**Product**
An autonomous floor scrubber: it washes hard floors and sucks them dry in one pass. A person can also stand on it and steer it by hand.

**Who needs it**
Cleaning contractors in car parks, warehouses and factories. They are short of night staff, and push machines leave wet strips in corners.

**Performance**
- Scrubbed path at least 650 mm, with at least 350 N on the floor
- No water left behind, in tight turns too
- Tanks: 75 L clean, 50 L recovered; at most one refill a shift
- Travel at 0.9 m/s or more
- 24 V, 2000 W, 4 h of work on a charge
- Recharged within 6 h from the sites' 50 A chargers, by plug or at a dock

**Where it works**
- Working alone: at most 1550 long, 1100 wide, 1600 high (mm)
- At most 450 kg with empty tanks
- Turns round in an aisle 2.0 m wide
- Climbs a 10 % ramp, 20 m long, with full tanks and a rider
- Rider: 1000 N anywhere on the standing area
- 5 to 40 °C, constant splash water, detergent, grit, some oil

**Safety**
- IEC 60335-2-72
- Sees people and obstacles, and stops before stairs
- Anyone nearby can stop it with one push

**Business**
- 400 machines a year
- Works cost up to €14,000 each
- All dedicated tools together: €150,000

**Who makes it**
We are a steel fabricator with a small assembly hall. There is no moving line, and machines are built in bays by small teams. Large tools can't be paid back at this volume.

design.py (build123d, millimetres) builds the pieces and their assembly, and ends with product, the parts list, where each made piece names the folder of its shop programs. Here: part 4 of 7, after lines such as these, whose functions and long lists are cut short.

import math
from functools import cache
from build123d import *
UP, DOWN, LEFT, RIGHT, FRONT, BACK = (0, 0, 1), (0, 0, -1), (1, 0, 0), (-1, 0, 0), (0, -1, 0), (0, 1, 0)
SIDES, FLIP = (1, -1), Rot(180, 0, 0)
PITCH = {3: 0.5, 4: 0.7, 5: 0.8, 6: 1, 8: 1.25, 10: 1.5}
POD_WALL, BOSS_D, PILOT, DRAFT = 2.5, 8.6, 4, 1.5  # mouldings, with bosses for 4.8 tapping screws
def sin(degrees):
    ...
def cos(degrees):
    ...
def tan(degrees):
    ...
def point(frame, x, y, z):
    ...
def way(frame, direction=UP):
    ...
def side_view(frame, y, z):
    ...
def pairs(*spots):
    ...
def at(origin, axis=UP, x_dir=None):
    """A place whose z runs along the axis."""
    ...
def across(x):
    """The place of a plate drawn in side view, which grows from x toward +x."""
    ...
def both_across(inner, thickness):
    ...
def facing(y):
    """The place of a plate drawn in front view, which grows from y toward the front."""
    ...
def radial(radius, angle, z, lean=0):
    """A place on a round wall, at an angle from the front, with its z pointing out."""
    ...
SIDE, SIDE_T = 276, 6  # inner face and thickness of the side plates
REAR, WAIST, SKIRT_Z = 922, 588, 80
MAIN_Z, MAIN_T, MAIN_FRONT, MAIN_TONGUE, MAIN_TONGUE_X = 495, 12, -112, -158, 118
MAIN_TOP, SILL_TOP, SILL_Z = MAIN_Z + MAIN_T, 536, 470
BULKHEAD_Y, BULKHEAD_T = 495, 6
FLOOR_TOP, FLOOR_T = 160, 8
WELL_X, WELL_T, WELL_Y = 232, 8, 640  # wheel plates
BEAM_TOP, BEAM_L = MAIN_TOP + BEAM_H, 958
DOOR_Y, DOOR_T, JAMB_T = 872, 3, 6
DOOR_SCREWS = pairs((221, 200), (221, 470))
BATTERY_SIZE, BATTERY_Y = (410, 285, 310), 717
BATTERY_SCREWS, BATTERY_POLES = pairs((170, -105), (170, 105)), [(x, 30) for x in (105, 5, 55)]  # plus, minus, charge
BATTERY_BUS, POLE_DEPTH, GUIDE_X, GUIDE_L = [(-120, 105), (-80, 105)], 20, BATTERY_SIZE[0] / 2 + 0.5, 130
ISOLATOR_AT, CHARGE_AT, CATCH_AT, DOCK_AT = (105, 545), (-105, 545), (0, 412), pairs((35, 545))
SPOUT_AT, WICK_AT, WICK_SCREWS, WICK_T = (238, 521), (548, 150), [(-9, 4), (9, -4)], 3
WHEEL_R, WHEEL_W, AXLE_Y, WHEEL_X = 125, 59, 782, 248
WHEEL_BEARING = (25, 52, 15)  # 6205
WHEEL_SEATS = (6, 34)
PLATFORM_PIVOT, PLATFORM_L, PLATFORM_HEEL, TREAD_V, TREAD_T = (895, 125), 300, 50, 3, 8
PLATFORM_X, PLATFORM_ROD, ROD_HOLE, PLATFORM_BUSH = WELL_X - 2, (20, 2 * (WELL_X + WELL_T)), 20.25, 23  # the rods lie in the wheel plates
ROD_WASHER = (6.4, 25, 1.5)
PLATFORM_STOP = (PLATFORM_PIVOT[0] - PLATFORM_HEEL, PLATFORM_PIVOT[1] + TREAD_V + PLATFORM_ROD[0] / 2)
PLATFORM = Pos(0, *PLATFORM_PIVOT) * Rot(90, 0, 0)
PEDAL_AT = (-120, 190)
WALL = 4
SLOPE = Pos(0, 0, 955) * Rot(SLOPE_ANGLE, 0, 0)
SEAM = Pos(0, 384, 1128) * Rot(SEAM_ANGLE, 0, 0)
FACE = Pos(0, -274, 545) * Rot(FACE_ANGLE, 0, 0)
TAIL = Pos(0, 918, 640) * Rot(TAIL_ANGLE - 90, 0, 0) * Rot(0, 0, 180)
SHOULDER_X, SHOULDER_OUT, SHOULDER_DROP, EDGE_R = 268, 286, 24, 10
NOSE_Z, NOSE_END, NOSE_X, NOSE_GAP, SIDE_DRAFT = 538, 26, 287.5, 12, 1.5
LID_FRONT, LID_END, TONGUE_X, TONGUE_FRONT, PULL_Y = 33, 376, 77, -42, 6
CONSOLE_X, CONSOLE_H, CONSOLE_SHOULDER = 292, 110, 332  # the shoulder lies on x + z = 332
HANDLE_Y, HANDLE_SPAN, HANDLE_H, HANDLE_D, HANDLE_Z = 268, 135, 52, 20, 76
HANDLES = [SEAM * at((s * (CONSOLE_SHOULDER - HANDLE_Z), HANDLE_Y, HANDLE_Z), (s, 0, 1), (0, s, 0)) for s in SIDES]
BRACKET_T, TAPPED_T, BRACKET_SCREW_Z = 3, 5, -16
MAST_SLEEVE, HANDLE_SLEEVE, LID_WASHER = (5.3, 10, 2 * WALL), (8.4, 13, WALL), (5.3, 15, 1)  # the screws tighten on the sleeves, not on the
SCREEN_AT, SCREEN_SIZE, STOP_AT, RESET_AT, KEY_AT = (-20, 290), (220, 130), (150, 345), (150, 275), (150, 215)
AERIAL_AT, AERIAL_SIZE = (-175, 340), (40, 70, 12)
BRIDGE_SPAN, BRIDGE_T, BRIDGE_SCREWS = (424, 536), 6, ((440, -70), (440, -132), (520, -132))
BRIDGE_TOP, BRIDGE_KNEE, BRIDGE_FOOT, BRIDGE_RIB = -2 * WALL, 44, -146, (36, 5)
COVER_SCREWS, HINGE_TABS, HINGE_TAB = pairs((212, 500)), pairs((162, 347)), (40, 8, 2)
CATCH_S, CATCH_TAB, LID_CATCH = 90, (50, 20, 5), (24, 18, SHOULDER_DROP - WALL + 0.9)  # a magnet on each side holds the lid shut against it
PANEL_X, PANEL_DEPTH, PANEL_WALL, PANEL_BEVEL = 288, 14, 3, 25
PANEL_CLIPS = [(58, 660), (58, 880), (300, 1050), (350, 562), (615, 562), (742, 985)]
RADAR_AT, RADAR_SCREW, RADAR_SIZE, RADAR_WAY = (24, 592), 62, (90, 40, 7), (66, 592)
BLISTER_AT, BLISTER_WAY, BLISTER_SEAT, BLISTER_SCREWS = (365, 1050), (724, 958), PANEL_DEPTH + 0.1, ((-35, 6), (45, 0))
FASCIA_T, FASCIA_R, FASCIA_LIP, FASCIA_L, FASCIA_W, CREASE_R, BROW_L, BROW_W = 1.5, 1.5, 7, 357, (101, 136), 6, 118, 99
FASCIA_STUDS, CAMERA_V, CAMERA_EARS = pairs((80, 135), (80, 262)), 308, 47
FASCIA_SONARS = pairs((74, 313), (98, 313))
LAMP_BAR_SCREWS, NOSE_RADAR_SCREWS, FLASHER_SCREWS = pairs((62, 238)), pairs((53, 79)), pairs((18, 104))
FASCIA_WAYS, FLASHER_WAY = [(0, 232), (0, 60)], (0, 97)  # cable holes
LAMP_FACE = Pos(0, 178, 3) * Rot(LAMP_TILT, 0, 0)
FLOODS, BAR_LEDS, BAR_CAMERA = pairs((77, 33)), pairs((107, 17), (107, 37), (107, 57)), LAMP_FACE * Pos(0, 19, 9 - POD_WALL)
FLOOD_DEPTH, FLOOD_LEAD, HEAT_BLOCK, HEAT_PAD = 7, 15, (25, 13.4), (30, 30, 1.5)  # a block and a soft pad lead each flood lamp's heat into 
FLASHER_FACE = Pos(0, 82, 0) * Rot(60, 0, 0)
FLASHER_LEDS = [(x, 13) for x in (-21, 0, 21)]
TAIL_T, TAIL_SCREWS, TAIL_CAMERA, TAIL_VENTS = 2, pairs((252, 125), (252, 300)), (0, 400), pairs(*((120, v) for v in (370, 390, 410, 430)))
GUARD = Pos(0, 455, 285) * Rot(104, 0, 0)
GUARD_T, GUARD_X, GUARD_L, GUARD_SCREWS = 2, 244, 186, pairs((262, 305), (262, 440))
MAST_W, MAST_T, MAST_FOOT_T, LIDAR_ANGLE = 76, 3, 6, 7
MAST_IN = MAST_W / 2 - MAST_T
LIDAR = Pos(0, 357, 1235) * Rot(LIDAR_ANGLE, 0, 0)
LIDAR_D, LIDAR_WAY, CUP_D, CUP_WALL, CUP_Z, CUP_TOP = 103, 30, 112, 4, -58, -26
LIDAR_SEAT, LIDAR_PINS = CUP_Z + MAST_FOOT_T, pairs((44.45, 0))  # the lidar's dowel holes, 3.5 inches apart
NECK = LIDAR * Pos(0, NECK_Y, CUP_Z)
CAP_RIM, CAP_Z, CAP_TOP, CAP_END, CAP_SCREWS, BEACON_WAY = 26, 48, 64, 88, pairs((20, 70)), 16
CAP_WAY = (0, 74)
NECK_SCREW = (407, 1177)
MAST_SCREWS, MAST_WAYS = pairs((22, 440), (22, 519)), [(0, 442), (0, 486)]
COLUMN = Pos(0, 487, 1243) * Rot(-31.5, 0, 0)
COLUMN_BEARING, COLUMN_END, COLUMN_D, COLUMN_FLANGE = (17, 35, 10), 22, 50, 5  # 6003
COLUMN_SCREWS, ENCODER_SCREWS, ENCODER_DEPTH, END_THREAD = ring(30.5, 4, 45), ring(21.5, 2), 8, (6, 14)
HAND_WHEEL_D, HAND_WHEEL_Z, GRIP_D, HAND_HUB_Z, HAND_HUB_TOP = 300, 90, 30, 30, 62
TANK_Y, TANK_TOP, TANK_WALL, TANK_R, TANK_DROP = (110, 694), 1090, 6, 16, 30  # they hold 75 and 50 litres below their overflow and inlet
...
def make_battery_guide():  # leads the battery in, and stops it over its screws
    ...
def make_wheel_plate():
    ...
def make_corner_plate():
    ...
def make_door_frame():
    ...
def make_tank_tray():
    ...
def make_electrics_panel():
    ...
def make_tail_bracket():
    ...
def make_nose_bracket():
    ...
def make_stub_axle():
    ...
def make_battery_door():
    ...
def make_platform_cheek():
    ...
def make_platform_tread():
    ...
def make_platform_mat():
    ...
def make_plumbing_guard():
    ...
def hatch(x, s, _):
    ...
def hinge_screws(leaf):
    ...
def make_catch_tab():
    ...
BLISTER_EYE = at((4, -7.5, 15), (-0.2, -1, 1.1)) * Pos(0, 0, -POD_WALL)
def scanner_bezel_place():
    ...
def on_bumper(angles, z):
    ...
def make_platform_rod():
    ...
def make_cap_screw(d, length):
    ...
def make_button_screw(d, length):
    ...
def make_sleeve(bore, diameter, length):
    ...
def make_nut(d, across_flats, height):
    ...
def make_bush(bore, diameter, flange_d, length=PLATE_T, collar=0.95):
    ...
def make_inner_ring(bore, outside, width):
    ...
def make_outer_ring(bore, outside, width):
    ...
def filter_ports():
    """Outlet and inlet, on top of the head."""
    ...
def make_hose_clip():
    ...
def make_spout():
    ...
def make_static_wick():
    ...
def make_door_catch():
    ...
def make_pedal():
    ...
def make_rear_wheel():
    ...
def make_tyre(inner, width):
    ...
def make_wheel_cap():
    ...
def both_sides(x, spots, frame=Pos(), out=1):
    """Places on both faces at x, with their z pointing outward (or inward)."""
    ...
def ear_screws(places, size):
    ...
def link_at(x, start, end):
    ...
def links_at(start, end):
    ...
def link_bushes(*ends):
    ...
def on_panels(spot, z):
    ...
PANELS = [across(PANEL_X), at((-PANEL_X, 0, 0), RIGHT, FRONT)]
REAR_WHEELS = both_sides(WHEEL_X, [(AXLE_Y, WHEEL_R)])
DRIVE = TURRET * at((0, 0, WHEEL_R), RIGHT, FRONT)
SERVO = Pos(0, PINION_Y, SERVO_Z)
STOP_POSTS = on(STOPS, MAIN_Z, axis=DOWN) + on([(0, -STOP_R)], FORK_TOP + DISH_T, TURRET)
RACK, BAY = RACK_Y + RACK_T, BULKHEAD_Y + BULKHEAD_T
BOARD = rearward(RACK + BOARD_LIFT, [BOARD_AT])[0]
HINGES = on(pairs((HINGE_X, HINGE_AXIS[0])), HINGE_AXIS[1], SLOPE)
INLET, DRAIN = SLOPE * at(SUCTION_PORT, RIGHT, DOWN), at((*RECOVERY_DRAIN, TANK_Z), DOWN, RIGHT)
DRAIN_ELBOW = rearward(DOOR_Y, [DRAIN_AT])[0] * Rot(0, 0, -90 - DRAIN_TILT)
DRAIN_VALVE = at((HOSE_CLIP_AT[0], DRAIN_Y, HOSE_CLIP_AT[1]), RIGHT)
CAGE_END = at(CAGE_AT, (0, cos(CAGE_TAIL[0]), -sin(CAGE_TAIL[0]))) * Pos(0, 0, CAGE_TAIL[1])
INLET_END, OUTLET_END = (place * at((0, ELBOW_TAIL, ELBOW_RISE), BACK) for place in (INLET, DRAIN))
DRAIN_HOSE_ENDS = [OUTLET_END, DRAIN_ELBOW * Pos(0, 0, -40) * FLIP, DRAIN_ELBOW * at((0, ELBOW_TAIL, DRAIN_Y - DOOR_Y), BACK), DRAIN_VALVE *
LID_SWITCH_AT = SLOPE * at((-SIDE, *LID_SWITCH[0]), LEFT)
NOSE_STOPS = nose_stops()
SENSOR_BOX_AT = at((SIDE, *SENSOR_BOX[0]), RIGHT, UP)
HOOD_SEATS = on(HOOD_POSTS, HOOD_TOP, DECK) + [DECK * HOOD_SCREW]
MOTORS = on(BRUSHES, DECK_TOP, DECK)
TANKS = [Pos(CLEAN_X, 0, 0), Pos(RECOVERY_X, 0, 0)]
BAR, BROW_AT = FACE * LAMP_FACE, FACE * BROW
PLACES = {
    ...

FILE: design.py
    "Corner plate": forward(REAR, pairs(((SIDE + WELL_X) / 2, (WAIST + SKIRT_Z) / 2))),
    "Door frame": [facing(DOOR_Y)],
    "Tank tray": [Pos(0, 0, BEAM_TOP)],
    "Electrics panel": [facing(RACK)],
    "Tail bracket": [TAIL * Pos(x, 0, 0) for x, _ in TAIL_SCREWS[:2]],
    "Nose bracket": [FACE],
    "Catch tab": [SLOPE * Pos(0, CATCH_S, -SHOULDER_DROP - 1 - CATCH_TAB[2]) * Rot(0, 0, a) * Pos(SIDE, 0) for a in (0, 180)],
    "Stub axle": both_sides(WELL_X + WELL_T, [(AXLE_Y, WHEEL_R)]),
    "Axle washer": both_sides(WELL_X, [(AXLE_Y, WHEEL_R)], out=-1) + [w * Pos(0, 0, WHEEL_SEATS[1] + WHEEL_BEARING[2]) for w in REAR_WHEELS],
    "Axle screw": both_sides(WELL_X - 2.5, [(AXLE_Y, WHEEL_R)], out=-1) + [w * Pos(0, 0, WHEEL_SEATS[1] + WHEEL_BEARING[2] + 2.5) for w in REAR_WHEELS],
    "Wheel bearing inner": [w * Pos(0, 0, z) for w in REAR_WHEELS for z in WHEEL_SEATS],
    "Wheel bearing outer": [w * Pos(0, 0, z) for w in REAR_WHEELS for z in WHEEL_SEATS],
    "Wheel spacer": [w * Pos(0, 0, WHEEL_SEATS[0] + WHEEL_BEARING[2]) for w in REAR_WHEELS],
    "Rear wheel": REAR_WHEELS,
    "Rear tyre": REAR_WHEELS,
    "Wheel cap": [w * Pos(0, 0, 58) for w in REAR_WHEELS],
    "Battery door": [facing(DOOR_Y + DOOR_T)],
    "Door screw": rearward(DOOR_Y + DOOR_T, DOOR_SCREWS),
    "Platform catch": rearward(DOOR_Y + DOOR_T, [CATCH_AT]),
    "Hose clip": rearward(DOOR_Y + DOOR_T, [HOSE_CLIP_AT]),
    "Catch nut": forward(DOOR_Y, [CATCH_AT, HOSE_CLIP_AT]),
    "Platform cheek": [PLATFORM * p for p in both_across(PLATFORM_X - PLATE_T, PLATE_T)],
    "Platform tread": [PLATFORM * Pos(0, 0, TREAD_V)],
    "Platform mat": [PLATFORM * Pos(0, 0, TREAD_V + TREAD_T)],
    "Platform bush": both_sides(PLATFORM_X, [PLATFORM_PIVOT]),
    "Platform rod": [at((-WELL_X - WELL_T, *spot), LEFT) for spot in (PLATFORM_PIVOT, PLATFORM_STOP)],
    "Platform washer": both_sides(WELL_X + WELL_T, [PLATFORM_PIVOT, PLATFORM_STOP]),
    "Platform screw": both_sides(WELL_X + WELL_T + ROD_WASHER[2], [PLATFORM_PIVOT, PLATFORM_STOP]),
    "Pedal": on([PEDAL_AT], TREAD_V + TREAD_T, PLATFORM),
    "Pedal screw": on(shifted(pairs((30, 0)), PEDAL_AT), TREAD_V, PLATFORM, DOWN),
    "Static wick": [across(SIDE + SIDE_T) * Pos(*WICK_AT)],
    "Wick screw": on(shifted(WICK_SCREWS, WICK_AT), WICK_T, across(SIDE + SIDE_T)),
    "Fill spout": forward(MAIN_FRONT, [SPOUT_AT]),
    "Spout nut": rearward(MAIN_FRONT + SIDE_T, [SPOUT_AT]),
    "Plumbing guard": [GUARD],
    "Guard screw": forward(BULKHEAD_Y - GUARD_T, GUARD_SCREWS),
    "Service cover": [facing(BULKHEAD_Y)],
    "Service screw": forward(BULKHEAD_Y - GUARD_T, SERVICE_SCREWS),
    "Battery": [Pos(0, BATTERY_Y, FLOOR_TOP)],
    "Battery screw": on(shifted(BATTERY_SCREWS, (0, BATTERY_Y)), FLOOR_TOP - FLOOR_T, axis=DOWN),
    "Isolator": rearward(DOOR_Y, [ISOLATOR_AT]),
    "Charge socket": rearward(DOOR_Y, [CHARGE_AT]),
    "Dock contact": rearward(DOOR_Y, DOCK_AT),
    "Drain elbow": [DRAIN_ELBOW],
    "Drain nut": [DRAIN_ELBOW * Rot(0, 0, DRAIN_TILT) * Pos(0, 0, -JAMB_T) * FLIP],
    "Drain valve": [DRAIN_VALVE],
    "Rear panel nut": forward(DOOR_Y - JAMB_T, [ISOLATOR_AT, CHARGE_AT, *DOCK_AT]),
    "Vacuum motor": rearward(BAY, [(0, VACUUM_Z)]),
    "Vacuum screw": rearward(BAY + 4, shifted(VACUUM_SCREWS, (0, VACUUM_Z))),
    "Pump": rearward(BAY, PUMPS),
    "Water filter": rearward(BAY, FILTERS),
    "Return valve": [rearward(BAY, FILTERS)[1] * filter_ports()[0]],
    "Feed valve": forward(BULKHEAD_Y, [VALVE_AT]),
    "Drain cock": forward(BULKHEAD_Y, [COCK_AT]),
    "Plumbing screw": ear_screws(rearward(BAY, PUMPS), PUMP_SIZE) + [p for place in rearward(BAY, FILTERS) for p in on(FILTER_SCREWS, EAR_T, place)] + ear_screws(forward(BULKHEAD_Y, [VALVE_AT]), VALVE_SIZE) + ear_screws(forward(BULKHEAD_Y, [COCK_AT]), COCK_SIZE),
    "Hose grommet": rearward(BAY, BULKHEAD_WAYS) + on([VALVE_WAY, OVERFLOW_AT], MAIN_Z, axis=DOWN),
    "Clean tank": TANKS[:1],
    "Recovery tank": TANKS[1:],
    "Feed spigot": on([CLEAN_OUTLET, CLEAN_RETURN, RECOVERY_OUTLET], TANK_Z, axis=DOWN) + forward(TANK_Y[0], [FILL_PORT]),
    "Hose spigot": [INLET],
    "Drain spigot": [DRAIN],
    "Standpipe": on([STANDPIPE_AT], TANK_Z, axis=DOWN),
    "Cage stud": [Pos(CAGE_AT[0], CAGE_AT[1] + CAGE_STUD, TANK_TOP)],
    "Float cage": [Pos(*CAGE_AT)],
    "Overflow pipe": on([OVERFLOW_AT], TANK_Z, axis=DOWN),
    "Level sensor": on(LEVEL_AT, TANK_TOP),
    "Sensor bush": on(LEVEL_AT, TANK_TOP),
    "Debris basket": [SLOPE * Pos(SUCTION_PORT[0] + TANK_WALL + 4 + BASKET_SIZE[0] / 2, *SUCTION_PORT[1:])],
    "Clean neck": [hatch(*CLEAN_HATCH)],
    "Clean gasket": [hatch(*CLEAN_HATCH) * Pos(0, 0, NECK_H)],
    "Tank cap": [hatch(*CLEAN_HATCH)],
    "Recovery neck": [hatch(*RECOVERY_HATCH)],
    "Recovery gasket": [hatch(*RECOVERY_HATCH) * Pos(0, 0, NECK_H)],
    "Recovery cap": [hatch(*RECOVERY_HATCH)],
    "Hose cuff": [INLET_END, at((*STANDPIPE_AT, TANK_Z - 30), DOWN), at((92, BAY + 36, VACUUM_Z), LEFT), SQUEEGEE * Pos(0, SPIGOT_Y, BOW_Z + 1 + SPIGOT_L)],
    "Drain cuff": [*DRAIN_HOSE_ENDS, Pos(*STANDPIPE_AT, STANDPIPE_TOP), CAGE_END],  # also on the float cage's hose, which lies under water
    "Tank strap": [Pos(0, STRAP_Y, TANK_TOP)],
    "Strap pad": on([(x, STRAP_Y) for x in PAD_X], TANK_TOP + TANK_PLAY, axis=DOWN),
    "Tray pad": rearward(TRAY_FRONT + TRAY_T, [(x, BEAM_TOP + TRAY_LIP - 24) for x in PAD_X]),
    "Strap screw": both_sides(SIDE + SIDE_T, [(STRAP_Y, STRAP_Z)]),
    "Cable saddle": forward(TRAY_FRONT, SADDLES),
    "Saddle screw": forward(TRAY_FRONT - 4, [p for spot in SADDLES for p in shifted(pairs((SADDLE_SPAN / 2, 0)), spot)]),
    "Computer": rearward(RACK, COMPUTER[:1]),
    "Router": rearward(RACK, ROUTER[:1]),
    "Converter": rearward(RACK, CONVERTER[:1]),
    "Servo drive": rearward(RACK, [TRACTION[0], STEERING[0]]),
    "Cleaning drive": rearward(RACK, CLEANING_DRIVE[:1]),
    "Contactor": rearward(RACK, [spot for spot, _ in CONTACTORS]),

    "Precharge resistor": rearward(RACK, RESISTOR[:1]),
    "Safety controller": rearward(RACK, SAFETY[:1]),
    "Main fuse": rearward(RACK, FUSE[:1]),
    "Rack screw": [screw for spot, size in RACK_UNITS for screw in ear_screws(rearward(RACK, [spot]), size)],
    "Control board": [BOARD],
    "Board standoff": on(BOARD_HOLES, -BOARD_LIFT, BOARD),
    "Board screw": on(BOARD_HOLES, BOARD_SIZE[2], BOARD),
    "Inertial unit": on(IMU[:1], MAIN_TOP),
    "Inertial screw": on(ears(*IMU), MAIN_TOP + EAR_T),
    "Sensor box": [SENSOR_BOX_AT],
    "Sensor box screw": ear_screws([SENSOR_BOX_AT], SENSOR_BOX[1]),
    "Nose grommet": on(FASCIA_WAYS[:1], -NOSE_GAP - WALL - BRACKET_T, FACE, DOWN),
    "Nose": [Pos()],
    "Nose nut": [stop * Pos(0, 0, -WALL) * FLIP for stop in NOSE_STOPS],
    "Fascia": [FACE],
    "Fascia standoff": on(FASCIA_STUDS + pairs((CAMERA_EARS, CAMERA_V)), -NOSE_GAP, FACE),
    "Fascia grommet": on(FASCIA_WAYS, -FASCIA_T, FACE, DOWN) + on([FLASHER_WAY], -FASCIA_T, BROW_AT, DOWN),
    "Fascia screw": on(FASCIA_STUDS, -NOSE_GAP - WALL - 3, FACE, DOWN),
    "Nose camera": on([(0, CAMERA_V)], 0, FACE),
    "Camera screw": on(pairs((CAMERA_EARS, CAMERA_V)), -NOSE_GAP - 2, FACE, DOWN),
    "Fascia sonar": on(FASCIA_SONARS, 0, FACE),
    "Lamp bar": [FACE],
    "Flood lamp": on(FLOODS, 0, BAR),
    "Heat block": on(FLOODS, -FLOOD_DEPTH, BAR),
    "Heat pad": on([(x, side_view(LAMP_FACE, v, -FLOOD_DEPTH - HEAT_BLOCK[1])[0]) for x, v in FLOODS], 0, FACE),
    "Marker lamp": on(BAR_LEDS, 0, BAR) + on(FLASHER_LEDS, 0, BROW_AT * FLASHER_FACE),
    "Floor camera": [FACE * BAR_CAMERA],
    "Nose radar cover": [FACE],
    "Nose radar": [FACE * Pos(0, 68, 0)],
    "Flasher pod": [BROW_AT],
    "Fitting screw": on(LAMP_BAR_SCREWS + NOSE_RADAR_SCREWS, -FASCIA_T, FACE, DOWN) + on(FLASHER_SCREWS, -FASCIA_T, BROW_AT, DOWN),
    "Lid": [SLOPE],
    "Lid pull": on([(0, PULL_Y)], 0, SLOPE),
    "Lid switch": [LID_SWITCH_AT],
    "Lid magnet": [SLOPE * at((-258, LID_SWITCH[0][0], -WALL), DOWN)],
    "Lid catch": on(pairs((SIDE - 36, CATCH_S)), -WALL, SLOPE, DOWN),
    "Lid switch screw": ear_screws([LID_SWITCH_AT], LID_SWITCH[1]),
    "Hinge base": HINGES,
    "Hinge leaf": HINGES,
    "Hinge tab": on(HINGE_TABS, 0.1, SLOPE),
    "Lid screw": on(hinge_screws(-1), -WALL - LID_WASHER[2], SLOPE, DOWN),
    "Hinge screw": on(hinge_screws(1), BRIDGE_TOP - BRIDGE_T, SLOPE, DOWN),
    "Hinge washer": on(hinge_screws(-1), -WALL, SLOPE, DOWN),
    "Top cover": [SLOPE],
    "Cover washer": on(COVER_SCREWS, 0, SLOPE),
    "Cover screw": on(COVER_SCREWS, LID_WASHER[2], SLOPE),
    "Console": [SEAM],
    "Handle bracket": [SEAM * Pos(0, HANDLE_Y, 0) * Rot(0, 0, a) for a in (0, 180)],
    "Grab handle": HANDLES,
    "Handle sleeve": [p for h in HANDLES for p in on(pairs((HANDLE_SPAN / 2, 0)), -WALL, h)],
    "Handle screw": [p for h in HANDLES for p in on(pairs((HANDLE_SPAN / 2, 0)), -WALL - TAPPED_T, h, DOWN)],
    "Mast bridge": [SLOPE],
    "Bridge rib": forward(BRIDGE_SPAN[0] + BRIDGE_RIB[1], [(0, BRIDGE_TOP - BRIDGE_T)], SLOPE) + forward(BRIDGE_SPAN[1], [(0, BRIDGE_TOP - BRIDGE_T)], SLOPE),
    "Bridge leg screw": both_sides(SIDE + SIDE_T, BRIDGE_SCREWS, SLOPE),
    "Console screw": both_sides(SIDE + SIDE_T, [(HANDLE_Y + s * HANDLE_SPAN / 2, BRACKET_SCREW_Z) for s in SIDES], SEAM),
    "Touch screen": on([SCREEN_AT], CONSOLE_H, SEAM),
    "Stop button": on([STOP_AT], CONSOLE_H, SEAM) + NOSE_STOPS,
    "Stop button head": on([STOP_AT], CONSOLE_H, SEAM) + NOSE_STOPS,
    "Reset button": on([RESET_AT], CONSOLE_H, SEAM),
    "Key switch": on([KEY_AT], CONSOLE_H, SEAM),
    "Console nut": on([STOP_AT, RESET_AT, KEY_AT], CONSOLE_H - WALL, SEAM, DOWN),
    "Aerial": on([AERIAL_AT], CONSOLE_H - WALL, SEAM, DOWN),
    "Mast foot": [SLOPE],
    "Mast neck": [NECK],
    "Mast cheek": both_across(MAST_IN, MAST_T),
    "Mast front": [LIDAR],
    "Column plate": [COLUMN * Pos(0, 0, -PLATE_T)],
    "Lidar floor": [LIDAR * Pos(0, 0, CUP_Z)],
    "Lidar ring": [LIDAR * Pos(0, 0, LIDAR_SEAT)],
    "Mast sleeve": on(MAST_SCREWS + hinge_screws(1) + COVER_SCREWS, BRIDGE_TOP, SLOPE),
    "Mast screw": on(MAST_SCREWS, BRIDGE_TOP - BRIDGE_T, SLOPE, DOWN),
    "Neck screw": both_sides(MAST_W / 2, [NECK_SCREW]),
    "Lidar": [LIDAR],
    "Lidar window": [LIDAR * Pos(0, 0, -26)],
    "Lidar pin": on(LIDAR_PINS, CUP_Z, LIDAR),
    "Lidar screw": [LIDAR * Pos(0, 0, CUP_Z) * FLIP],
    "Mast cap": [LIDAR],
    "Mast cap screw": on(CAP_SCREWS, CAP_RIM - MAST_T, LIDAR, DOWN),
    "Beacon base": [LIDAR * Pos(0, 0, CAP_TOP)],
    "Beacon dome": [LIDAR * Pos(0, 0, CAP_TOP + 26)],
    "Beacon screw": [LIDAR * Pos(0, 0, CAP_TOP - POD_WALL) * FLIP],
    "Column housing": [COLUMN],
    "Column screw": on(COLUMN_SCREWS, COLUMN_FLANGE, COLUMN),
    "Column bearing outer": [COLUMN * Pos(0, 0, z) for z in (-COLUMN_END, COLUMN_END - COLUMN_BEARING[2])],
    "Column bearing inner": [COLUMN * Pos(0, 0, z) for z in (-COLUMN_END, COLUMN_END - COLUMN_BEARING[2])],
    "Column spacer": [COLUMN * Pos(0, 0, COLUMN_BEARING[2] - COLUMN_END)],
    "Column drag ring": [COLUMN],
    "Column shaft": [COLUMN],
    "Column key": [COLUMN * Pos(COLUMN_BEARING[0] / 2 - COLUMN_KEY_DEPTH, 0, COLUMN_KEY_Z)],
    "Hand wheel": [COLUMN],
    "Hand wheel washer": [COLUMN * Pos(0, 0, HAND_HUB_TOP)],
    "Hand wheel screw": [COLUMN * Pos(0, 0, HAND_HUB_TOP + 2)],
    "Hand wheel cap": [COLUMN * Pos(0, 0, 84)],
    "Encoder magnet screw": [COLUMN * Pos(0, 0, -COLUMN_END) * FLIP],
    "Column encoder": [COLUMN * Pos(0, 0, -COLUMN_END) * FLIP],
    "Encoder screw": on(ENCODER_SCREWS, -COLUMN_END - 10, COLUMN, DOWN),
    "Tail cover": [TAIL],
    "Vent baffle": [TAIL * Pos(x, 0, -TAIL_T) for x, _ in TAIL_VENTS[:2]],
    "Tail screw": on(TAIL_SCREWS, 0, TAIL),
    "Rear camera": on([TAIL_CAMERA], 0, TAIL),
    "Rear camera nut": on([TAIL_CAMERA], -TAIL_T, TAIL, DOWN),
    "Left panel": PANELS[:1],
    "Right panel": PANELS[1:],
    "Panel clip": both_sides(SIDE + SIDE_T, PANEL_CLIPS),
    "Plate grommet": both_sides(SIDE, [BLISTER_WAY, RADAR_WAY], out=-1) + on([PEDAL_WAY], FLOOR_TOP - FLOOR_T, axis=DOWN) + on([(0, LIDAR_WAY)], CUP_Z, LIDAR, DOWN),
    "Sheet grommet": on([CAP_WAY], CAP_RIM - MAST_T, LIDAR, DOWN),
    "Small grommet": on([PEDAL_AT], TREAD_V, PLATFORM, DOWN) + [DECK * radial(BAND_R - 0.1, *spot) * FLIP for spot in BAND_WAYS],
    "Left blister": on_panels(BLISTER_AT, BLISTER_SEAT)[:1],
    "Right blister": on_panels(BLISTER_AT, BLISTER_SEAT)[1:],
    "Side camera": [p * at(*((s * v.X, v.Y, v.Z) for v in (BLISTER_EYE.position, way(BLISTER_EYE)))) for s, p in zip(SIDES, on_panels(BLISTER_AT, BLISTER_SEAT))],
    "Side radar cover": on_panels(RADAR_AT, PANEL_DEPTH),
    "Side radar": on_panels(RADAR_AT, PANEL_DEPTH),
    "Panel screw": [p * FLIP for spot in shifted(BLISTER_SCREWS, BLISTER_AT) + shifted(pairs((RADAR_SCREW, 0)), RADAR_AT) for p in on_panels(spot, PANEL_DEPTH - PANEL_WALL)],
    "Swivel housing": [Pos()],
    "Swivel screw": on(SWIVEL_SCREWS, MAIN_Z - RING_T, axis=DOWN),
    "Swivel bearing cup": [Pos(0, 0, TAPER_SEATS[0] + TAPER[2]) * FLIP, Pos(0, 0, TAPER_SEATS[1] - TAPER[2])],
    "Swivel bearing cone": [Pos(0, 0, TAPER_SEATS[0] + TAPER[2]) * FLIP, Pos(0, 0, TAPER_SEATS[1] - TAPER[2])],
    "Swivel seal": [Pos(0, 0, HOUSING_Z + 1)],
    "Dust collar": [Pos(0, 0, FORK_TOP + 3)],
    "Swivel spindle": [TURRET],
    "Swivel liner": [TURRET * Pos(0, 0, SPINDLE_ENDS[0]) * FLIP, TURRET * Pos(0, 0, SPINDLE_ENDS[1])],
    "Gear key": [TURRET * Pos(TAPER[0] / 2 - GEAR_KEY_DEPTH, 0, GEAR_KEY_Z)],
    "Steering gear": [TURRET * Pos(0, 0, TAPER_SEATS[1])],
    "Spindle nut": [TURRET * Pos(0, 0, GEAR_TOP)],
    "Servo bridge": [Pos(0, PINION_Y, MAIN_TOP)],
    "Bridge screw": on(shifted(SERVO_FEET, (0, PINION_Y)), MAIN_TOP + CLEVIS_T),
    "Steering gearbox": [SERVO],
    "Steering motor": [SERVO * Pos(0, 0, GEARBOX_L) * Rot(0, 0, -90)],
    "Steering shaft": [SERVO],
    "Servo screw": on(SERVO_SCREWS, -5, SERVO, DOWN),
    "Steering pinion": [Pos(0, PINION_Y, PINION_Z)],
    "Pinion washer": [Pos(0, PINION_Y, PINION_Z) * FLIP],
    "Pinion screw": [Pos(0, PINION_Y, PINION_Z - PINION_WASHER[2]) * FLIP],
    "Steering stop": STOP_POSTS,
    "Stop post": STOP_POSTS,
    "Stop screw": [post * Pos(0, 0, STOP_CORE[2]) for post in STOP_POSTS],
    "Swivel dish": [TURRET * Pos(0, 0, FORK_TOP)],
    "Dish rim": [TURRET * Pos(0, 0, FORK_TOP + DISH_T + DISH_WIRE / 2)],
    "Dish screw": on(DISH_SCREWS, FORK_TOP + DISH_T, TURRET),
    "Fork top": [TURRET * Pos(0, 0, FORK_UNDER)],
    "Spindle screw": on(SPINDLE_SCREWS, FORK_UNDER, TURRET, DOWN),
    "Fork cheek": [TURRET * p for p in both_across(CHEEK_X, PLATE_T)],
    "Fork front": [TURRET * facing(FORK_FRONT + WEB_T)],
    "Fork grommet": [TURRET * p for p in rearward(FORK_FRONT + WEB_T, [POD_WAY])],
    "Fork rear": [TURRET * facing(FORK_REAR)],
    "Spot arm": [TURRET * Pos(0, 0, SPOT_SEAT - PLATE_T / 2) * Rot(0, a, 0) * Pos(0, 0, -PLATE_T / 2) for a in (0, 180)],
    "Actuator bracket": [TURRET * Pos(CHEEK_OUT, *ACTUATOR_EYE)],
    "Drive housing": [DRIVE],
    "Drive stub": [DRIVE],
    "Drive stator": [DRIVE * Pos(0, 0, 6)],
    "Drive brake": [DRIVE * Pos(0, 0, 43)],
    "Drive encoder": [DRIVE * Pos(0, 0, 55)],
    "Drive rotor": [DRIVE],
    "Drive gear set": [DRIVE * Pos(0, 0, -22)],
    "Drive bearing inner": [DRIVE * Pos(0, 0, z) for z in DRIVE_SEATS],
    "Drive bearing outer": [DRIVE * Pos(0, 0, z) for z in DRIVE_SEATS],
    "Drive seal": [DRIVE * turn * Pos(0, 0, -44) for turn in (Pos(), FLIP)],
    "Drive hub": [DRIVE],
    "Drive tyre": [DRIVE * Pos(0, 0, -40)],
    "Drive shim": [TURRET * p * Pos(0, WHEEL_R) for p in both_across(DRIVE_END, DRIVE_SHIM_T)],
    "Drive screw": both_sides(CHEEK_OUT, shifted(DRIVE_SCREWS, (0, WHEEL_R)), TURRET),
    "Junction box": [TURRET * at((-CHEEK_OUT, *JUNCTION[0]), RIGHT, FRONT)],
    "Junction screw": ear_screws([TURRET * at((-CHEEK_OUT, *JUNCTION[0]), RIGHT, FRONT)], JUNCTION[1]),
    "Scanner bracket": [TURRET],
    "Scanner bracket screw": [TURRET * p for p in rearward(FORK_FRONT + WEB_T, POD_SCREWS)],
    "Sensor pod": [TURRET],
    "Scanner bezel": [TURRET * scanner_bezel_place()],
    "Pod screw": on(POD_BOSSES, POD_SHELF - CLEVIS_T, TURRET, DOWN),
    "Floor scanner": [TURRET * Pos(0, *SCANNER_AT)],
    "Scanner window": forward(SCANNER_AT[0] - SCANNER_SIZE[1] / 2, [(0, SCANNER_AT[1])], TURRET),
    "Scanner screw": on(pairs((16, SCANNER_AT[0] + 8)), POD_SHELF - CLEVIS_T, TURRET, DOWN),
    "Spot lamp": on(pairs(SPOT_AT), SPOT_SEAT, TURRET),
    "Spot lens": forward(SPOT_AT[1] - 47, pairs((SPOT_AT[0], SPOT_SEAT + 30)), TURRET),
    "Spot screw": on(pairs(SPOT_AT), SPOT_SEAT - PLATE_T, TURRET, DOWN),
    "Boom": [BOOM],
    "Boom foot": [TURRET * facing(FORK_REAR + PLATE_T)],
    "Pulley plate": [TURRET * across(BOOM_SECTION[0] / 2)],
    "Hose guide": forward(HOSE_GUIDE_Y, [(0, HOSE_GUIDE_Z - 0.05)], TURRET),
    "Boom screw": forward(FORK_REAR - PLATE_T, BOOM_SCREWS, TURRET),
    "Rope pulley": [TURRET * at((ROPE_X - 19.5, *PULLEY_AT), LEFT)],
    "Pulley pin": [TURRET * at((BOOM_SECTION[0] / 2 + PLATE_T, *PULLEY_AT), LEFT)],
    "Rope keeper": [TURRET * at((BOOM_SECTION[0] / 2 + PLATE_T, *KEEPER_AT), LEFT)],
    "Squeegee actuator": [TURRET * WINCH],
    "Squeegee actuator motor": [TURRET * WINCH * Pos(0, 38, 48)],
    "Squeegee actuator rod": [TURRET * WINCH],
    "Actuator bolt": [TURRET * at((CHEEK_OUT, *WINCH_EYE), LEFT)],
    "Actuator bolt spacer": [TURRET * at((ROPE_X + EYE_W / 2, *WINCH_EYE), LEFT)],
    "Actuator nut": [TURRET * at((ROPE_X - EYE_W / 2, *WINCH_EYE), RIGHT)],
    "Tube clamp": [TURRET * WINCH * Pos(0, 0, CLAMP_AT[1])],
    "Clamp screw": [TURRET * WINCH * at((22, -CLAMP_AT[0], CLAMP_AT[1]), LEFT)],
    "Clamp sleeve": [BOOM * CLAMP_WAY * Pos(0, 0, BOOM_SECTION[2] - BOOM_SECTION[0])],
    "Clamp nut": [BOOM * CLAMP_WAY * Pos(0, 0, BOOM_SECTION[2] - BOOM_SECTION[0] + CLAMP_SLEEVE[2])],
    "Deck actuator": [ACTUATOR],
    "Deck actuator motor": [ACTUATOR * Pos(0, 38, 48)],
    "Deck actuator rod": [ACTUATOR * Pos(0, 0, ACTUATOR_OUT)],
    "Actuator pin": [TURRET * at((CHEEK_OUT, *ACTUATOR_EYE), LEFT)],
    "Inner pin spacer": [TURRET * at((CHEEK_OUT + YOKE_T + 0.5, *ACTUATOR_EYE), LEFT)],
    "Outer pin spacer": [TURRET * at((ACTUATOR_X + EYE_W / 2 + 0.5, *ACTUATOR_EYE), LEFT)],
    "Crank shaft": [link_at(0, CRANK_AT, DECK_EYES[1])],
    "Crank bush": both_sides(CHEEK_OUT, [CRANK_AT], TURRET),
    "Crank arm": links_at(CRANK_AT, DECK_EYES[1]),
    "Crank hub": [link_at(x, CRANK_AT, DECK_EYES[1]) for x in (LEVER_X - HUB_L, -LEVER_X, LEVER_X + PLATE_T)],
    "Crank lever": [link_at(x, CRANK_AT, LEVER_TIP) for x in (LEVER_X, LEVER_OUT - PLATE_T)],
    "Crank pin": [TURRET * at((s * (LEVER_X - HUB_L / 2), CRANK_AT[0], CRANK_AT[1] - CRANK_HUB_D / 2)) for s in SIDES],
    "Lever pin": [TURRET * at((LEVER_X - LEVER_WASHER[2], *LEVER_TIP), LEFT)],
    "Lever washer": [TURRET * at((x, *LEVER_TIP), way_out) for x, way_out in ((LEVER_OUT, LEFT), (LEVER_X, RIGHT))],
    "Lever pin nut": [TURRET * at((LEVER_X - LEVER_WASHER[2], *LEVER_TIP), RIGHT)],
    "Crank arm bush": both_sides(LINK_X, DECK_EYES[1:], TURRET, -1),
    "Deck link": links_at(DECK_PIVOT, DECK_EYES[0]),
    "Deck link bush": link_bushes(DECK_PIVOT, DECK_EYES[0]),
    "Fork pin": both_sides(CHEEK_OUT, [DECK_PIVOT, *SQUEEGEE_PIVOTS], TURRET),
    "Fork pin nut": both_sides(CHEEK_X, [DECK_PIVOT, *SQUEEGEE_PIVOTS], TURRET, -1) + [TURRET * at((x, *spot), RIGHT) for x, spot in ((CHEEK_X, ACTUATOR_EYE), (BOOM_SECTION[0] / 2, PULLEY_AT))],
    "Deck pin": both_sides(CHEEK_OUT, DECK_EYES, TURRET),
    "Deck pin nut": both_sides(CHEEK_X, DECK_EYES, TURRET, -1),
    "Deck plate": [DECK * Pos(0, 0, DECK_Z)],
    "Deck band": [DECK],
    "Bumper rail": [DECK * Pos(0, 0, RAIL_TOP - RAIL_T)],
    "Brush guard": BRUSH_GUARDS,
    "Rim screw": [guard * radial(LOBE_R + GUARD_T, a, RIM_SCREW_Z) for guard in BRUSH_GUARDS for a in RIM_SCREWS],
    "Rim nut": [guard * radial(LOBE_R - 0.1, a, RIM_SCREW_Z) * FLIP for guard in BRUSH_GUARDS for a in RIM_SCREWS],
    "Deck bracket": [DECK * p for p in both_across(CHEEK_X, PLATE_T)],
    "Hood stay": [DECK],
    "Brush motor": MOTORS,
    "Brush motor shaft": MOTORS,
    "Brush motor screw": [p for motor in MOTORS for p in on(MOTOR_SCREWS, -DECK_T, motor, DOWN)],
    "Brush hub": on(BRUSHES, BRUSH_TOP, DECK),
    "Hub set screw": on(shifted(BRUSHES, (0, MOTOR_SHAFT / 2 + 10)), BRUSH_TOP + HUB_SCREW_Z, DECK, BACK),
    "Brush disc": on(BRUSHES, 0, DECK),
    "Brush bristles": on(BRUSHES, 0, DECK),
    "Water nozzle": on(NOZZLES, DECK_TOP, DECK),
    "Water manifold": on(MANIFOLD[:1], DECK_TOP, DECK),
    "Bumper switch": on(BUMPER_SWITCH[:1], DECK_TOP, DECK),
    "Manifold screw": on(ears(*MANIFOLD) + ears(*BUMPER_SWITCH), DECK_TOP + EAR_T, DECK),
    "Bristle skirt": [DECK],
    "Splash flap": FLAPS,
    "Flap strap": FLAPS,
    "Skirt screw": [DECK * radial(BAND_R + BAND_T + BLADE_T, a, SKIRT_SCREW_Z) for a in SKIRT_SCREWS],
    "Flap screw": [flap * radial(BAND_R + BAND_T + BLADE_T + STRAP_T, a, SKIRT_SCREW_Z) for flap in FLAPS for a in FLAP_SCREWS],
    "Centre bumper": [DECK],
    "Left bumper": [DECK],
    "Right bumper": [DECK],
    "Left bumper end": [DECK],
    "Right bumper end": [DECK],
    "Bumper screw": on(BUMPER_SCREWS, BUMPER_TOP, DECK),
    "Bumper sonar": [DECK * p for p in on_bumper(SONAR_ANGLES, SONAR_Z)],
    "Blanking plug": [DECK * p for p in on_bumper(BLANK_ANGLES, SONAR_Z)],
    "Bumper eyelet": [DECK * p for p in on_bumper(EYELET_ANGLES, EYELET_Z)],
    "Cliff sensor": [DECK * radial(BAND_R + BAND_T, a, CLIFF_Z) for a in CLIFF_ANGLES],
    "Deck roller": on(BUMPER_ROLLERS, BUMPER_TOP + 1.6, DECK) + on(pairs(WING_ROLLER), DECK_TOP + ARM_T + 0.5, DECK),
    "Roller washer": on(BUMPER_ROLLERS, BUMPER_TOP + 0.2, DECK),
    "Deck roller pin": on(BUMPER_ROLLERS, RAIL_TOP, DECK),
    "Wing roller pin": on(pairs(WING_ROLLER), DECK_TOP + ARM_T, DECK),
    "Deck roller nut": on(BUMPER_ROLLERS, RAIL_TOP - RAIL_T, DECK, DOWN) + on(pairs(WING_ROLLER), DECK_TOP, DECK, DOWN),
    "Wing": [DECK * Pos(0, 0, DECK_TOP + ARM_T / 2) * Rot(0, a, 0) * Pos(0, 0, -ARM_T / 2) for a in (0, 180)],
    "Wing screw": on(pairs(*WING_SCREWS), DECK_TOP + ARM_T, DECK),
    "Hood post": on(HOOD_POSTS, DECK_TOP, DECK),
    "Hood post screw": on(HOOD_POSTS, DECK_Z, DECK, DOWN),
    "Deck hood": [DECK],
    "Hood washer": HOOD_SEATS,
    "Hood screw": [p * Pos(0, 0, HOOD_WASHER[2]) for p in HOOD_SEATS],
    "Squeegee link": [p for pivot, eye in zip(SQUEEGEE_PIVOTS, SQUEEGEE_EYES) for p in links_at(pivot, eye)],
    "Squeegee link bush": [p for ends in zip(SQUEEGEE_PIVOTS, SQUEEGEE_EYES) for p in link_bushes(*ends)],
    "Carrier base": [SQUEEGEE * Pos(0, 0, CARRIER_Z)],
    "Carrier cheek": [SQUEEGEE * p for p in both_across(CHEEK_X, PLATE_T)],
    "Carrier pin": both_sides(CHEEK_OUT, SQUEEGEE_EYES, TURRET),
    "Carrier pin nut": both_sides(CHEEK_X, SQUEEGEE_EYES, TURRET, -1),
    "Swing bush": on([SWING_AT], CARRIER_Z, SQUEEGEE, DOWN),
    "Rope eye": on([ROPE_EYE], CARRIER_Z + PLATE_T, SQUEEGEE),
    "Swing plate": [SQUEEGEE * Pos(0, 0, BOW_TOP)],
    "Swing pin": on([SWING_AT, SWING_STOP], BOW_TOP + PLATE_T, SQUEEGEE),
    "Swing pin nut": on([SWING_AT, SWING_STOP], BOW_TOP, SQUEEGEE, DOWN),
    "Star knob": on(KNOBS, BOW_TOP + PLATE_T, SQUEEGEE),
    "Knob nut": on(KNOBS, BOW_Z, SQUEEGEE, DOWN),
    "Squeegee beam": [SQUEEGEE * Pos(0, 0, BOW_Z)],
    "Front rib": BOWS[:1],
    "Rear rib": BOWS[1:],
    "Suction spigot": [SQUEEGEE * Pos(0, SPIGOT_Y, BOW_Z + 1)],
    "Beam screw": on(BEAM_SCREWS, BOW_TOP, SQUEEGEE),
    "Front blade": BOWS[:1],
    "Rear blade": BOWS[1:],
    "End seal": [BOWS[0] * Rot(0, 0, s * BOW_ANGLE[0]) * at((0 if s > 0 else -BLADE_T, -RIB_R[0] - END_SEAL[0], BOW_Z), LEFT) for s in SIDES],
    "Front strap": BOWS[:1],
    "Rear strap": BOWS[1:],
    "Blade screw": [bow * radial(r, a, BLADE_SCREW_Z) * turn for bow, r, turn in zip(BOWS, (RIB_R[0] - BLADE_T - STRAP_T, RIB_R[1] + RIB_T + BLADE_T + STRAP_T), (FLIP, Pos())) for a in BLADE_SCREWS],
    "Castor fork": on(CASTORS, CASTOR_Z + CASTOR_H, SQUEEGEE),
    "Castor wheel": on(CASTORS, CASTOR_Z, SQUEEGEE, LEFT),
    "Castor nut": on(CASTORS, BOW_TOP, SQUEEGEE),
    "Roller foot": on(MID_ROLLERS, BOW_TOP, SQUEEGEE),
    "Roller post": on(POST_ROLLERS, BOW_TOP, SQUEEGEE),
    "Post screw": on(MID_ROLLERS + POST_ROLLERS, BOW_Z, SQUEEGEE, DOWN),
    "Post buffer": on(POST_ROLLERS, BOW_TOP + 46, SQUEEGEE),
    "Squeegee roller": [p for spots, z in ((TIP_ROLLERS, 0), (MID_ROLLERS, SHORT_POST), (POST_ROLLERS, LONG_POST)) for p in on(spots, BOW_TOP + z + 0.5, SQUEEGEE)],
    "Squeegee roller pin": [p for spots, z in ((TIP_ROLLERS, 0), (MID_ROLLERS, SHORT_POST), (POST_ROLLERS, LONG_POST)) for p in on(spots, BOW_TOP + z, SQUEEGEE)],
    "Tip roller nut": on(TIP_ROLLERS, BOW_Z, SQUEEGEE, DOWN),
}


def placed(piece, shape):
    return [place * shape for place in PLACES[piece]]


# ---- Materials, finishes and bought units ----

def thread(outside, d, start, end, pitch=None):
    return {"male": outside, "d": d, "pitch": pitch or PITCH[d], "from": list(start), "to": list(end)}


def male(d, length, pitch=None):
    return [thread(True, d, (0, 0, 0), (0, 0, -length), pitch)]


def female(d, spots, start, end, pitch=None):
    return [thread(False, d, (x, y, start), (x, y, end), pitch) for x, y in spots]


def cap_thread(bore, outside):
    return [thread(outside, bore + 2 * NECK_T, (0, 0, 4), (0, 0, NECK_H), NECK_PITCH)]


def made(folder, material, finish):
    return {"folder": folder, "material": material, "finish": finish}


def bought(name, material, finish, grams, threads=None):
    return {"bought": name, "material": material, "finish": finish, "grams": grams, **({"threads": threads} if threads else {})}


def shoulder(d, length):
    return bought(f"shoulder screw {d} x {length}, M{d - 2}, ISO 7379, 12.9, zinc flake, locking nylon patch", "alloy steel", "zinc steel", round(0.0062 * d * d * (length + 25)), male(d - 2, d + 3))


def copies(*pieces):
    return [f"{piece}-{k + 1}" for piece in pieces for k in range(len(PLACES[piece]))]


def some(piece, *numbers):
    return [f"{piece}-{k}" for k in numbers]


STEEL, S355, INOX, C45, ALLOY, ABS, RUBBER = "mild steel S235", "structural steel S355", "stainless steel 304", "steel C45", "aluminium 6061-T6", "ABS", "rubber NBR"
BLACK, SILVER, GREY, BLACK_PLASTIC = "#1b1c1f paint", "#a3a3a5 paint", "#9b9b9d plastic", "#1b1b1d plastic"
DARK, LIGHT, BUMPER, RED = "#47474c plastic", "#c6ccdb plastic", "#26292e plastic", "#c42f42 rubber"
REAR_WHEEL = "solid wheel 250 x 59, grey polyurethane tread, for two 6205 bearings, 300 kg"
WHEEL_DRIVE = "wheel drive 250 x 80: brushless motor 24 V 650 W 3000 rpm, planetary gearbox 32:1, spring brake 6 N m, encoder"
STEERING_SERVO = "servo gear motor 24 V 400 W, 45 N m at 75 rpm, with planetary gearbox of frame 80 (shaft 20, 2000 N radial), absolute encoder and holding brake"
BRUSH_MOTOR = "brushless gear motor 24 V 150 W with Hall encoder, planetary gearbox 11:1, 270 rpm, 5 N m, sealed"
DECK_ACTUATOR = "electric linear actuator 24 V, 2500 N, 5 mm/s, stroke 50, push only, with end switches and potentiometer"
ROPE_ACTUATOR = "electric linear actuator 24 V, 750 N, 15 mm/s, stroke 90, with end switches and potentiometer"
TAPER_BEARING = "taper roller bearing 32920, 100 x 140 x 25"
BRUSH, CASTOR = "disc brush 270 with three drive pegs and magnet coupling, 80 N", "stem castor 32, M8"
SCANNER_3D, SCANNER_2D = "16-line lidar 8 W, Ethernet with 12 V over the cable", "2D lidar 3 W, Ethernet with 12 V over the cable"
HINGE, BEACON, SPOT = "torque hinge 124, 4 N m", "LED beacon 24 V 3 W, blue", "blue LED spot lamp 24 V 10 W"
STOP_BUTTON = "mushroom stop switch 22 mm, 40 mm head, twist release, 2 NC"
PANEL_THREAD = male(22, 14, 1.5)
PANEL_NUT = "hex lock nut M22x1.5", "PA6", BLACK_PLASTIC, 2, female(22, [(0, 0)], 0, 4, 1.5)
BUSH = "flanged plain bush 10 x 12 x 9, plastic", "filled PA6", "dark grey plastic", 1
ROLLER = "guide roller 72 x 24, bore 8", "polyurethane on PA6", "#121214 plastic", 75
GROMMET = "rubber EPDM", "black rubber", 2
TANK_PAD = "self-adhesive foam pad 120 x 24 x 15", "EPDM foam", "black rubber", 6

RADAR = "millimetre-wave radar module 12 V 3 W, CAN", "PBT", BLACK_PLASTIC, 40
SMALL_CAMERA = "depth camera module, USB 5 V 2 W", "aluminium and glass", "#101012 plastic", 14

# ---- Words for the joints and the order of assembly ----

def names(what):
    return copies(what) if isinstance(what, str) else what


def joined(kind, *couples):
    """Joins between two pieces: copy by copy, each first copy with its share of the second, or all with one."""
    found = []
    for first, second in couples:
        a, b = names(first), names(second)
        count = max(len(a), len(b))
        found += [[a[k * len(a) // count], b[k * len(b) // count], kind] for k in range(count)]
    return found


def xyz(frame, *spot):
    return [round(v, 3) for v in point(frame, *spot)]


def aim(frame, direction=UP):
    return [round(v, 5) for v in way(frame, direction)]


def hinge(name, parent, child, place, **words):
    return {"name": name, "type": "hinge", "on": parent, "moves": child, "at": xyz(place, 0, 0, 0), "axis": aim(place), **words}


def pin(spot, x=0):
    """An axis across the front unit."""
    return TURRET * at((x, *spot), LEFT)


def put(direction, travel, *steps):
    """Steps that all come from one side."""
    return [{"put": names(step), "from": list(direction), "travel": travel} for step in steps]


def fit(travel, *steps):
    """Steps in which each copy comes along its own z axis (from below, if travel is negative)."""
    found = []
    for step in steps:
        sides = {}
        for copy in names(step):
            piece, number = copy.rsplit("-", 1)
            sides.setdefault(tuple(aim(PLACES[piece][int(number) - 1], UP if travel > 0 else DOWN)), []).append(copy)
        found += [{"put": same, "from": list(side), "travel": abs(travel)} for side, same in sides.items()]
    return found


def first(*pieces):
    return [{"put": [f"{piece}-1" if "-" not in piece else piece for piece in pieces]}]


def group(name, *runs):
    return [{"group": name, "steps": [step for run in runs for step in run]}]


def bring(name, direction, travel):
    return [{"put": [f"@{name}"], "from": list(direction), "travel": travel}]


def unit(number, *pieces):
    return [f"{piece}-{number}" for piece in pieces]


T_LEFT, T_RIGHT, T_FRONT, T_BACK = (aim(TURRET, side) for side in (LEFT, RIGHT, FRONT, BACK))
BRUSH_BODIES = ("front brush", "left brush", "right brush")
HANDS = ("left", "right")


def led(step, *moves):
    """A step whose way in has several straight moves, from its place outward."""
    return [{"put": names(step), "path": [[round(v, 2) for v in move] for move in moves]}]


def turret(*move):
    return point(TURRET, *move)


def inner_nuts(piece, back):
    """Nuts on the inner faces of two cheeks come up from below, that far behind their pins."""
    return [step for k, s in enumerate(SIDES) for step in led(copies(piece)[k::2], turret(-10 * s, 0, 0), turret(0, back, 0), (0, 0, -300))]


def through_hatch(step, release, middle):
    """Off its seat, along under the roof of the recovery tank until its middle lies under the neck, and out."""
    here = point(hatch(*RECOVERY_HATCH).inverse(), *(Vector(middle) + release))
    return led(step, release, way(SLOPE, (0, -here.Y, 0)), (-here.X, 0, 0), way(SLOPE) * 180)


IDLERS = {"Deck roller": "deck", "Squeegee roller": "squeegee", "Castor wheel": "squeegee", "Rope pulley": "fork"}  # they spin freely on these bodies


# ---- Cables and hoses ----

def cable(d, finish, body, *route, bend=3.2):
    """Straight runs between corners, which are rounded to so many diameters; a body's name in the route hands the cable on to it."""
    corners = []
    for item in route:
        if isinstance(item, str):
            body = item
        else:
            corners.append((body, Vector(item)))
    runs = [b - a for (_, a), (_, b) in zip(corners, corners[1:])]
    spots = [(*corners[0], runs[0])]
    for (body, corner), before, after in zip(corners[1:], runs, runs[1:]):
        reach = bend * d * tan(before.get_angle(after) / 2)
        spots += [(body, corner - before.normalized() * reach, before), (body, corner + after.normalized() * reach, after)]
    spots.append((*corners[-1], runs[-1]))
    return {"d": d, "finish": finish, "through": [[body, [round(v, 2) for v in spot], [round(v, 4) for v in run.normalized()]] for body, spot, run in spots]}


def socket_of(box, count, k, edge=-1):
    (x, z), (w, h, d) = box
    return Vector(x + (k - (count - 1) / 2) * w / (count + 0.5), RACK + d / 2 - 3, z + edge * (h / 2 + 6))


def plug(box, count, k, lane=None, reach=-17):
    """Out of a lower socket on the electrics panel (an upper one, if reach is positive), and back to a lane behind the units."""
    start = socket_of(box, count, k, 1 if reach > 0 else -1)
    return [start, start + Vector(0, 0, reach)] + ([Vector(start.X, lane, start.Z + reach)] if lane else [])


def stud(box, spot, lane):
    (x, z), (_, _, d) = box
    return [Vector(x + spot[0], y, z + spot[1]) for y in (RACK + d + STUD_H, lane)]


def board_plug(name, lane):
    start = point(BOARD, *BOARD_PLUGS[name], BOARD_SIZE[2])
    return [start, Vector(start.X, lane, start.Z)]


def sensor_plug(k, x):
    """Forward out of a port of the sensor box, and inward as far as x."""
    w, h, d = SENSOR_BOX[1]
    start = point(SENSOR_BOX_AT, (k - 4) * w / 9.5, -h / 2 - 6, d / 2 - 3)
    return [start, start - Vector(0, 20, 0), Vector(x, start.Y - 20, start.Z)]


def link_up(d, finish, start, end):
    """A lead between two terminals, each given with its way out."""
    return cable(d, finish, "frame", *start, *end[::-1])


def under_tanks(x, z, lane):
    """Down behind the electrics, then forward between the beams."""
    return [(x, lane, z), (x, RISER_Y, z)]


def on_face(u, v, z):
    return point(FACE, FASCIA_WAYS[0][0] + u, FASCIA_WAYS[0][1] + v, z)


def to_fascia(x, spot):
    """Forward past the steering servo, and up to the hole behind the lamp bar."""
    return [(x, -156, 750 + spot[1]), on_face(*spot, -46)]


def to_nose(x, z, lane, spot):
    return [*under_tanks(x, z, lane), (x, RISER_Y, 735 + spot[1]), (70 + 3 * spot[0], -60, 735 + spot[1]), *to_fascia(70 + 3 * spot[0], spot)]


def in_bore(angle, z):
    return turret(BORE_LANE * cos(angle), BORE_LANE * sin(angle), z)


def through_swivel(start, top, angle, low):
    """From the saddle in a free arch, which takes the twist, and down the bore beside the hose."""
    return [(*start, top), in_bore(angle, top), "fork", in_bore(angle, low)]


def junction(k, drop):
    (y, z), (w, h, d) = JUNCTION
    x, y = 3 - CHEEK_OUT - d / 2, y + (k - 2) * w / 5.5
    return [turret(x, y, z - h / 2 - 6), turret(x, y, z - h / 2 - 6 - drop)]


def behind_junction(y, z):
    return turret(-CHEEK_OUT, JUNCTION[0][0] + y, JUNCTION[0][1] + z)


def deck(*spot):
    return point(DECK, *spot)


def over_pulley(start, end):
    """The corner of a taut rope's two straight runs, which touch the pulley from above and from behind."""
    reaches = [Vector(side_view(TURRET.inverse() * Pos(spot), 0, 0)) - Vector(PULLEY_AT) for spot in (start, end)]
    leave, meet = (math.degrees(math.atan2(reach.Y, reach.X) - s * math.acos(ROPE_WRAP_R / reach.length)) for s, reach in zip(SIDES, reaches))
    out, middle = ROPE_WRAP_R / cos((leave - meet) / 2), (leave + meet) / 2
    return turret(ROPE_X, PULLEY_AT[0] + out * cos(middle), PULLEY_AT[1] + out * sin(middle))


def on_band(angle, z, out):
    return point(DECK * radial(BAND_R + BAND_T, angle, z), 0, 0, out)


LEAD, PLUS, HOSE, WATER, AIR = "black rubber", "#b3261e rubber", "#2f3033 rubber", "#9fc3dd plastic", "#77777a rubber"
RISER_Y, OVER_TANKS, POLE_Z, BORE_LANE = TRAY_FRONT - SADDLE_GAP / 2, TANK_TOP + 11, FLOOR_TOP + BATTERY_SIZE[2] - POLE_DEPTH, 28
PLUS_POLE, MINUS_POLE, CHARGE_POLE, BUS_IN, BUS_OUT = (Vector(x, BATTERY_Y + y, POLE_Z) for x, y in BATTERY_POLES + BATTERY_BUS)
PUMP_Y, PUMP_TOP, FILTER_TOP, SPIGOT_Z = BAY + PUMP_SIZE[2] / 2, PUMPS[0][1] + PUMP_SIZE[1] / 2, FILTERS[0][1] + FILTER_SIZE[1] / 2, TANK_Z - 30
FILTER_PORTS = [FILTERS[0][0] + s * BOWL_X for s in SIDES]
ROPE_ENDS = point(TURRET * WINCH, 0, 0, ROPE_CLOSED + 10), point(SQUEEGEE, *ROPE_EYE, CARRIER_Z + PLATE_T + 26)
NOZZLE_TOP, MANIFOLD_TOP, SENSOR_WAY = DECK_TOP + 24, DECK_TOP + MANIFOLD[1][2], BAND_WAYS[0][0]

if __name__ == "__main__":
    assembly = Compound(children=[
        *placed("Side plate", make_side_plate()),  # Side plate
        *placed("Main plate", make_main_plate()),  # Main plate
        *placed("Apron", make_apron()),  # Apron
        *placed("Nose floor", make_nose_floor()),  # Nose floor
        *placed("Beam", make_beam()),  # Beam
        *placed("Bulkhead", make_bulkhead()),  # Bulkhead
        *placed("Battery floor", make_battery_floor()),  # Battery floor
        *placed("Battery guide", make_battery_guide()),  # Battery guide
        *placed("Wheel plate", make_wheel_plate()),  # Wheel plate
        *placed("Corner plate", make_corner_plate()),  # Corner plate
        *placed("Door frame", make_door_frame()),  # Door frame
        *placed("Tank tray", make_tank_tray()),  # Tank tray
        *placed("Electrics panel", make_electrics_panel()),  # Electrics panel
        *placed("Tail bracket", make_tail_bracket()),  # Tail bracket
        *placed("Nose bracket", make_nose_bracket()),  # Nose bracket
        *placed("Catch tab", make_catch_tab()),  # Catch tab
        *placed("Stub axle", make_stub_axle()),  # Stub axle
        *placed("Axle washer", make_sleeve(10.5, 30, 2.5)),  # Axle washer
        *placed("Axle screw", make_button_screw(10, 20)),  # Axle screw
        *placed("Wheel bearing inner", make_inner_ring(*WHEEL_BEARING)),  # Wheel bearing inner
        *placed("Wheel bearing outer", make_outer_ring(*WHEEL_BEARING)),  # Wheel bearing outer
        *placed("Wheel spacer", make_sleeve(25.2, 32, WHEEL_SEATS[1] - WHEEL_SEATS[0] - WHEEL_BEARING[2])),  # Wheel spacer
        *placed("Rear wheel", make_rear_wheel()),  # Rear wheel
        *placed("Rear tyre", make_tyre(110, WHEEL_W)),  # Rear tyre
        *placed("Wheel cap", make_wheel_cap()),  # Wheel cap
        *placed("Battery door", make_battery_door()),  # Battery door
        *placed("Door screw", make_button_screw(6, 10)),  # Door screw
        *placed("Platform catch", make_door_catch()),  # Platform catch
        *placed("Hose clip", make_hose_clip()),  # Hose clip
        *placed("Catch nut", make_nut(5, 8, 4.7)),  # Catch nut
        *placed("Platform cheek", make_platform_cheek()),  # Platform cheek
        *placed("Platform tread", make_platform_tread()),  # Platform tread
        *placed("Platform mat", make_platform_mat()),  # Platform mat
        *placed("Platform bush", make_bush(PLATFORM_ROD[0] + 0.06, PLATFORM_BUSH, 30)),  # Platform bush
        *placed("Platform rod", make_platform_rod()),  # Platform rod
        *placed("Platform washer", make_sleeve(*ROD_WASHER)),  # Platform washer
        *placed("Platform screw", make_button_screw(6, 12)),  # Platform screw
        *placed("Pedal", make_pedal()),  # Pedal
        *placed("Pedal screw", make_button_screw(4, 14)),  # Pedal screw
        *placed("Static wick", make_static_wick()),  # Static wick
        *placed("Wick screw", make_cap_screw(5, 8)),  # Wick screw
        *placed("Fill spout", make_spout()),  # Fill spout
        *placed("Spout nut", make_nut(16, 19, 2.8)),  # Spout nut
        *placed("Plumbing guard", make_plumbing_guard()),  # Plumbing guard
        *placed("Guard screw", make_cap_screw(5, 8)),  # Guard screw
        *placed("Service cover", make_service_cover()),  # Service cover
        *placed("Service screw", make_button_screw(5, 8)),  # Service screw
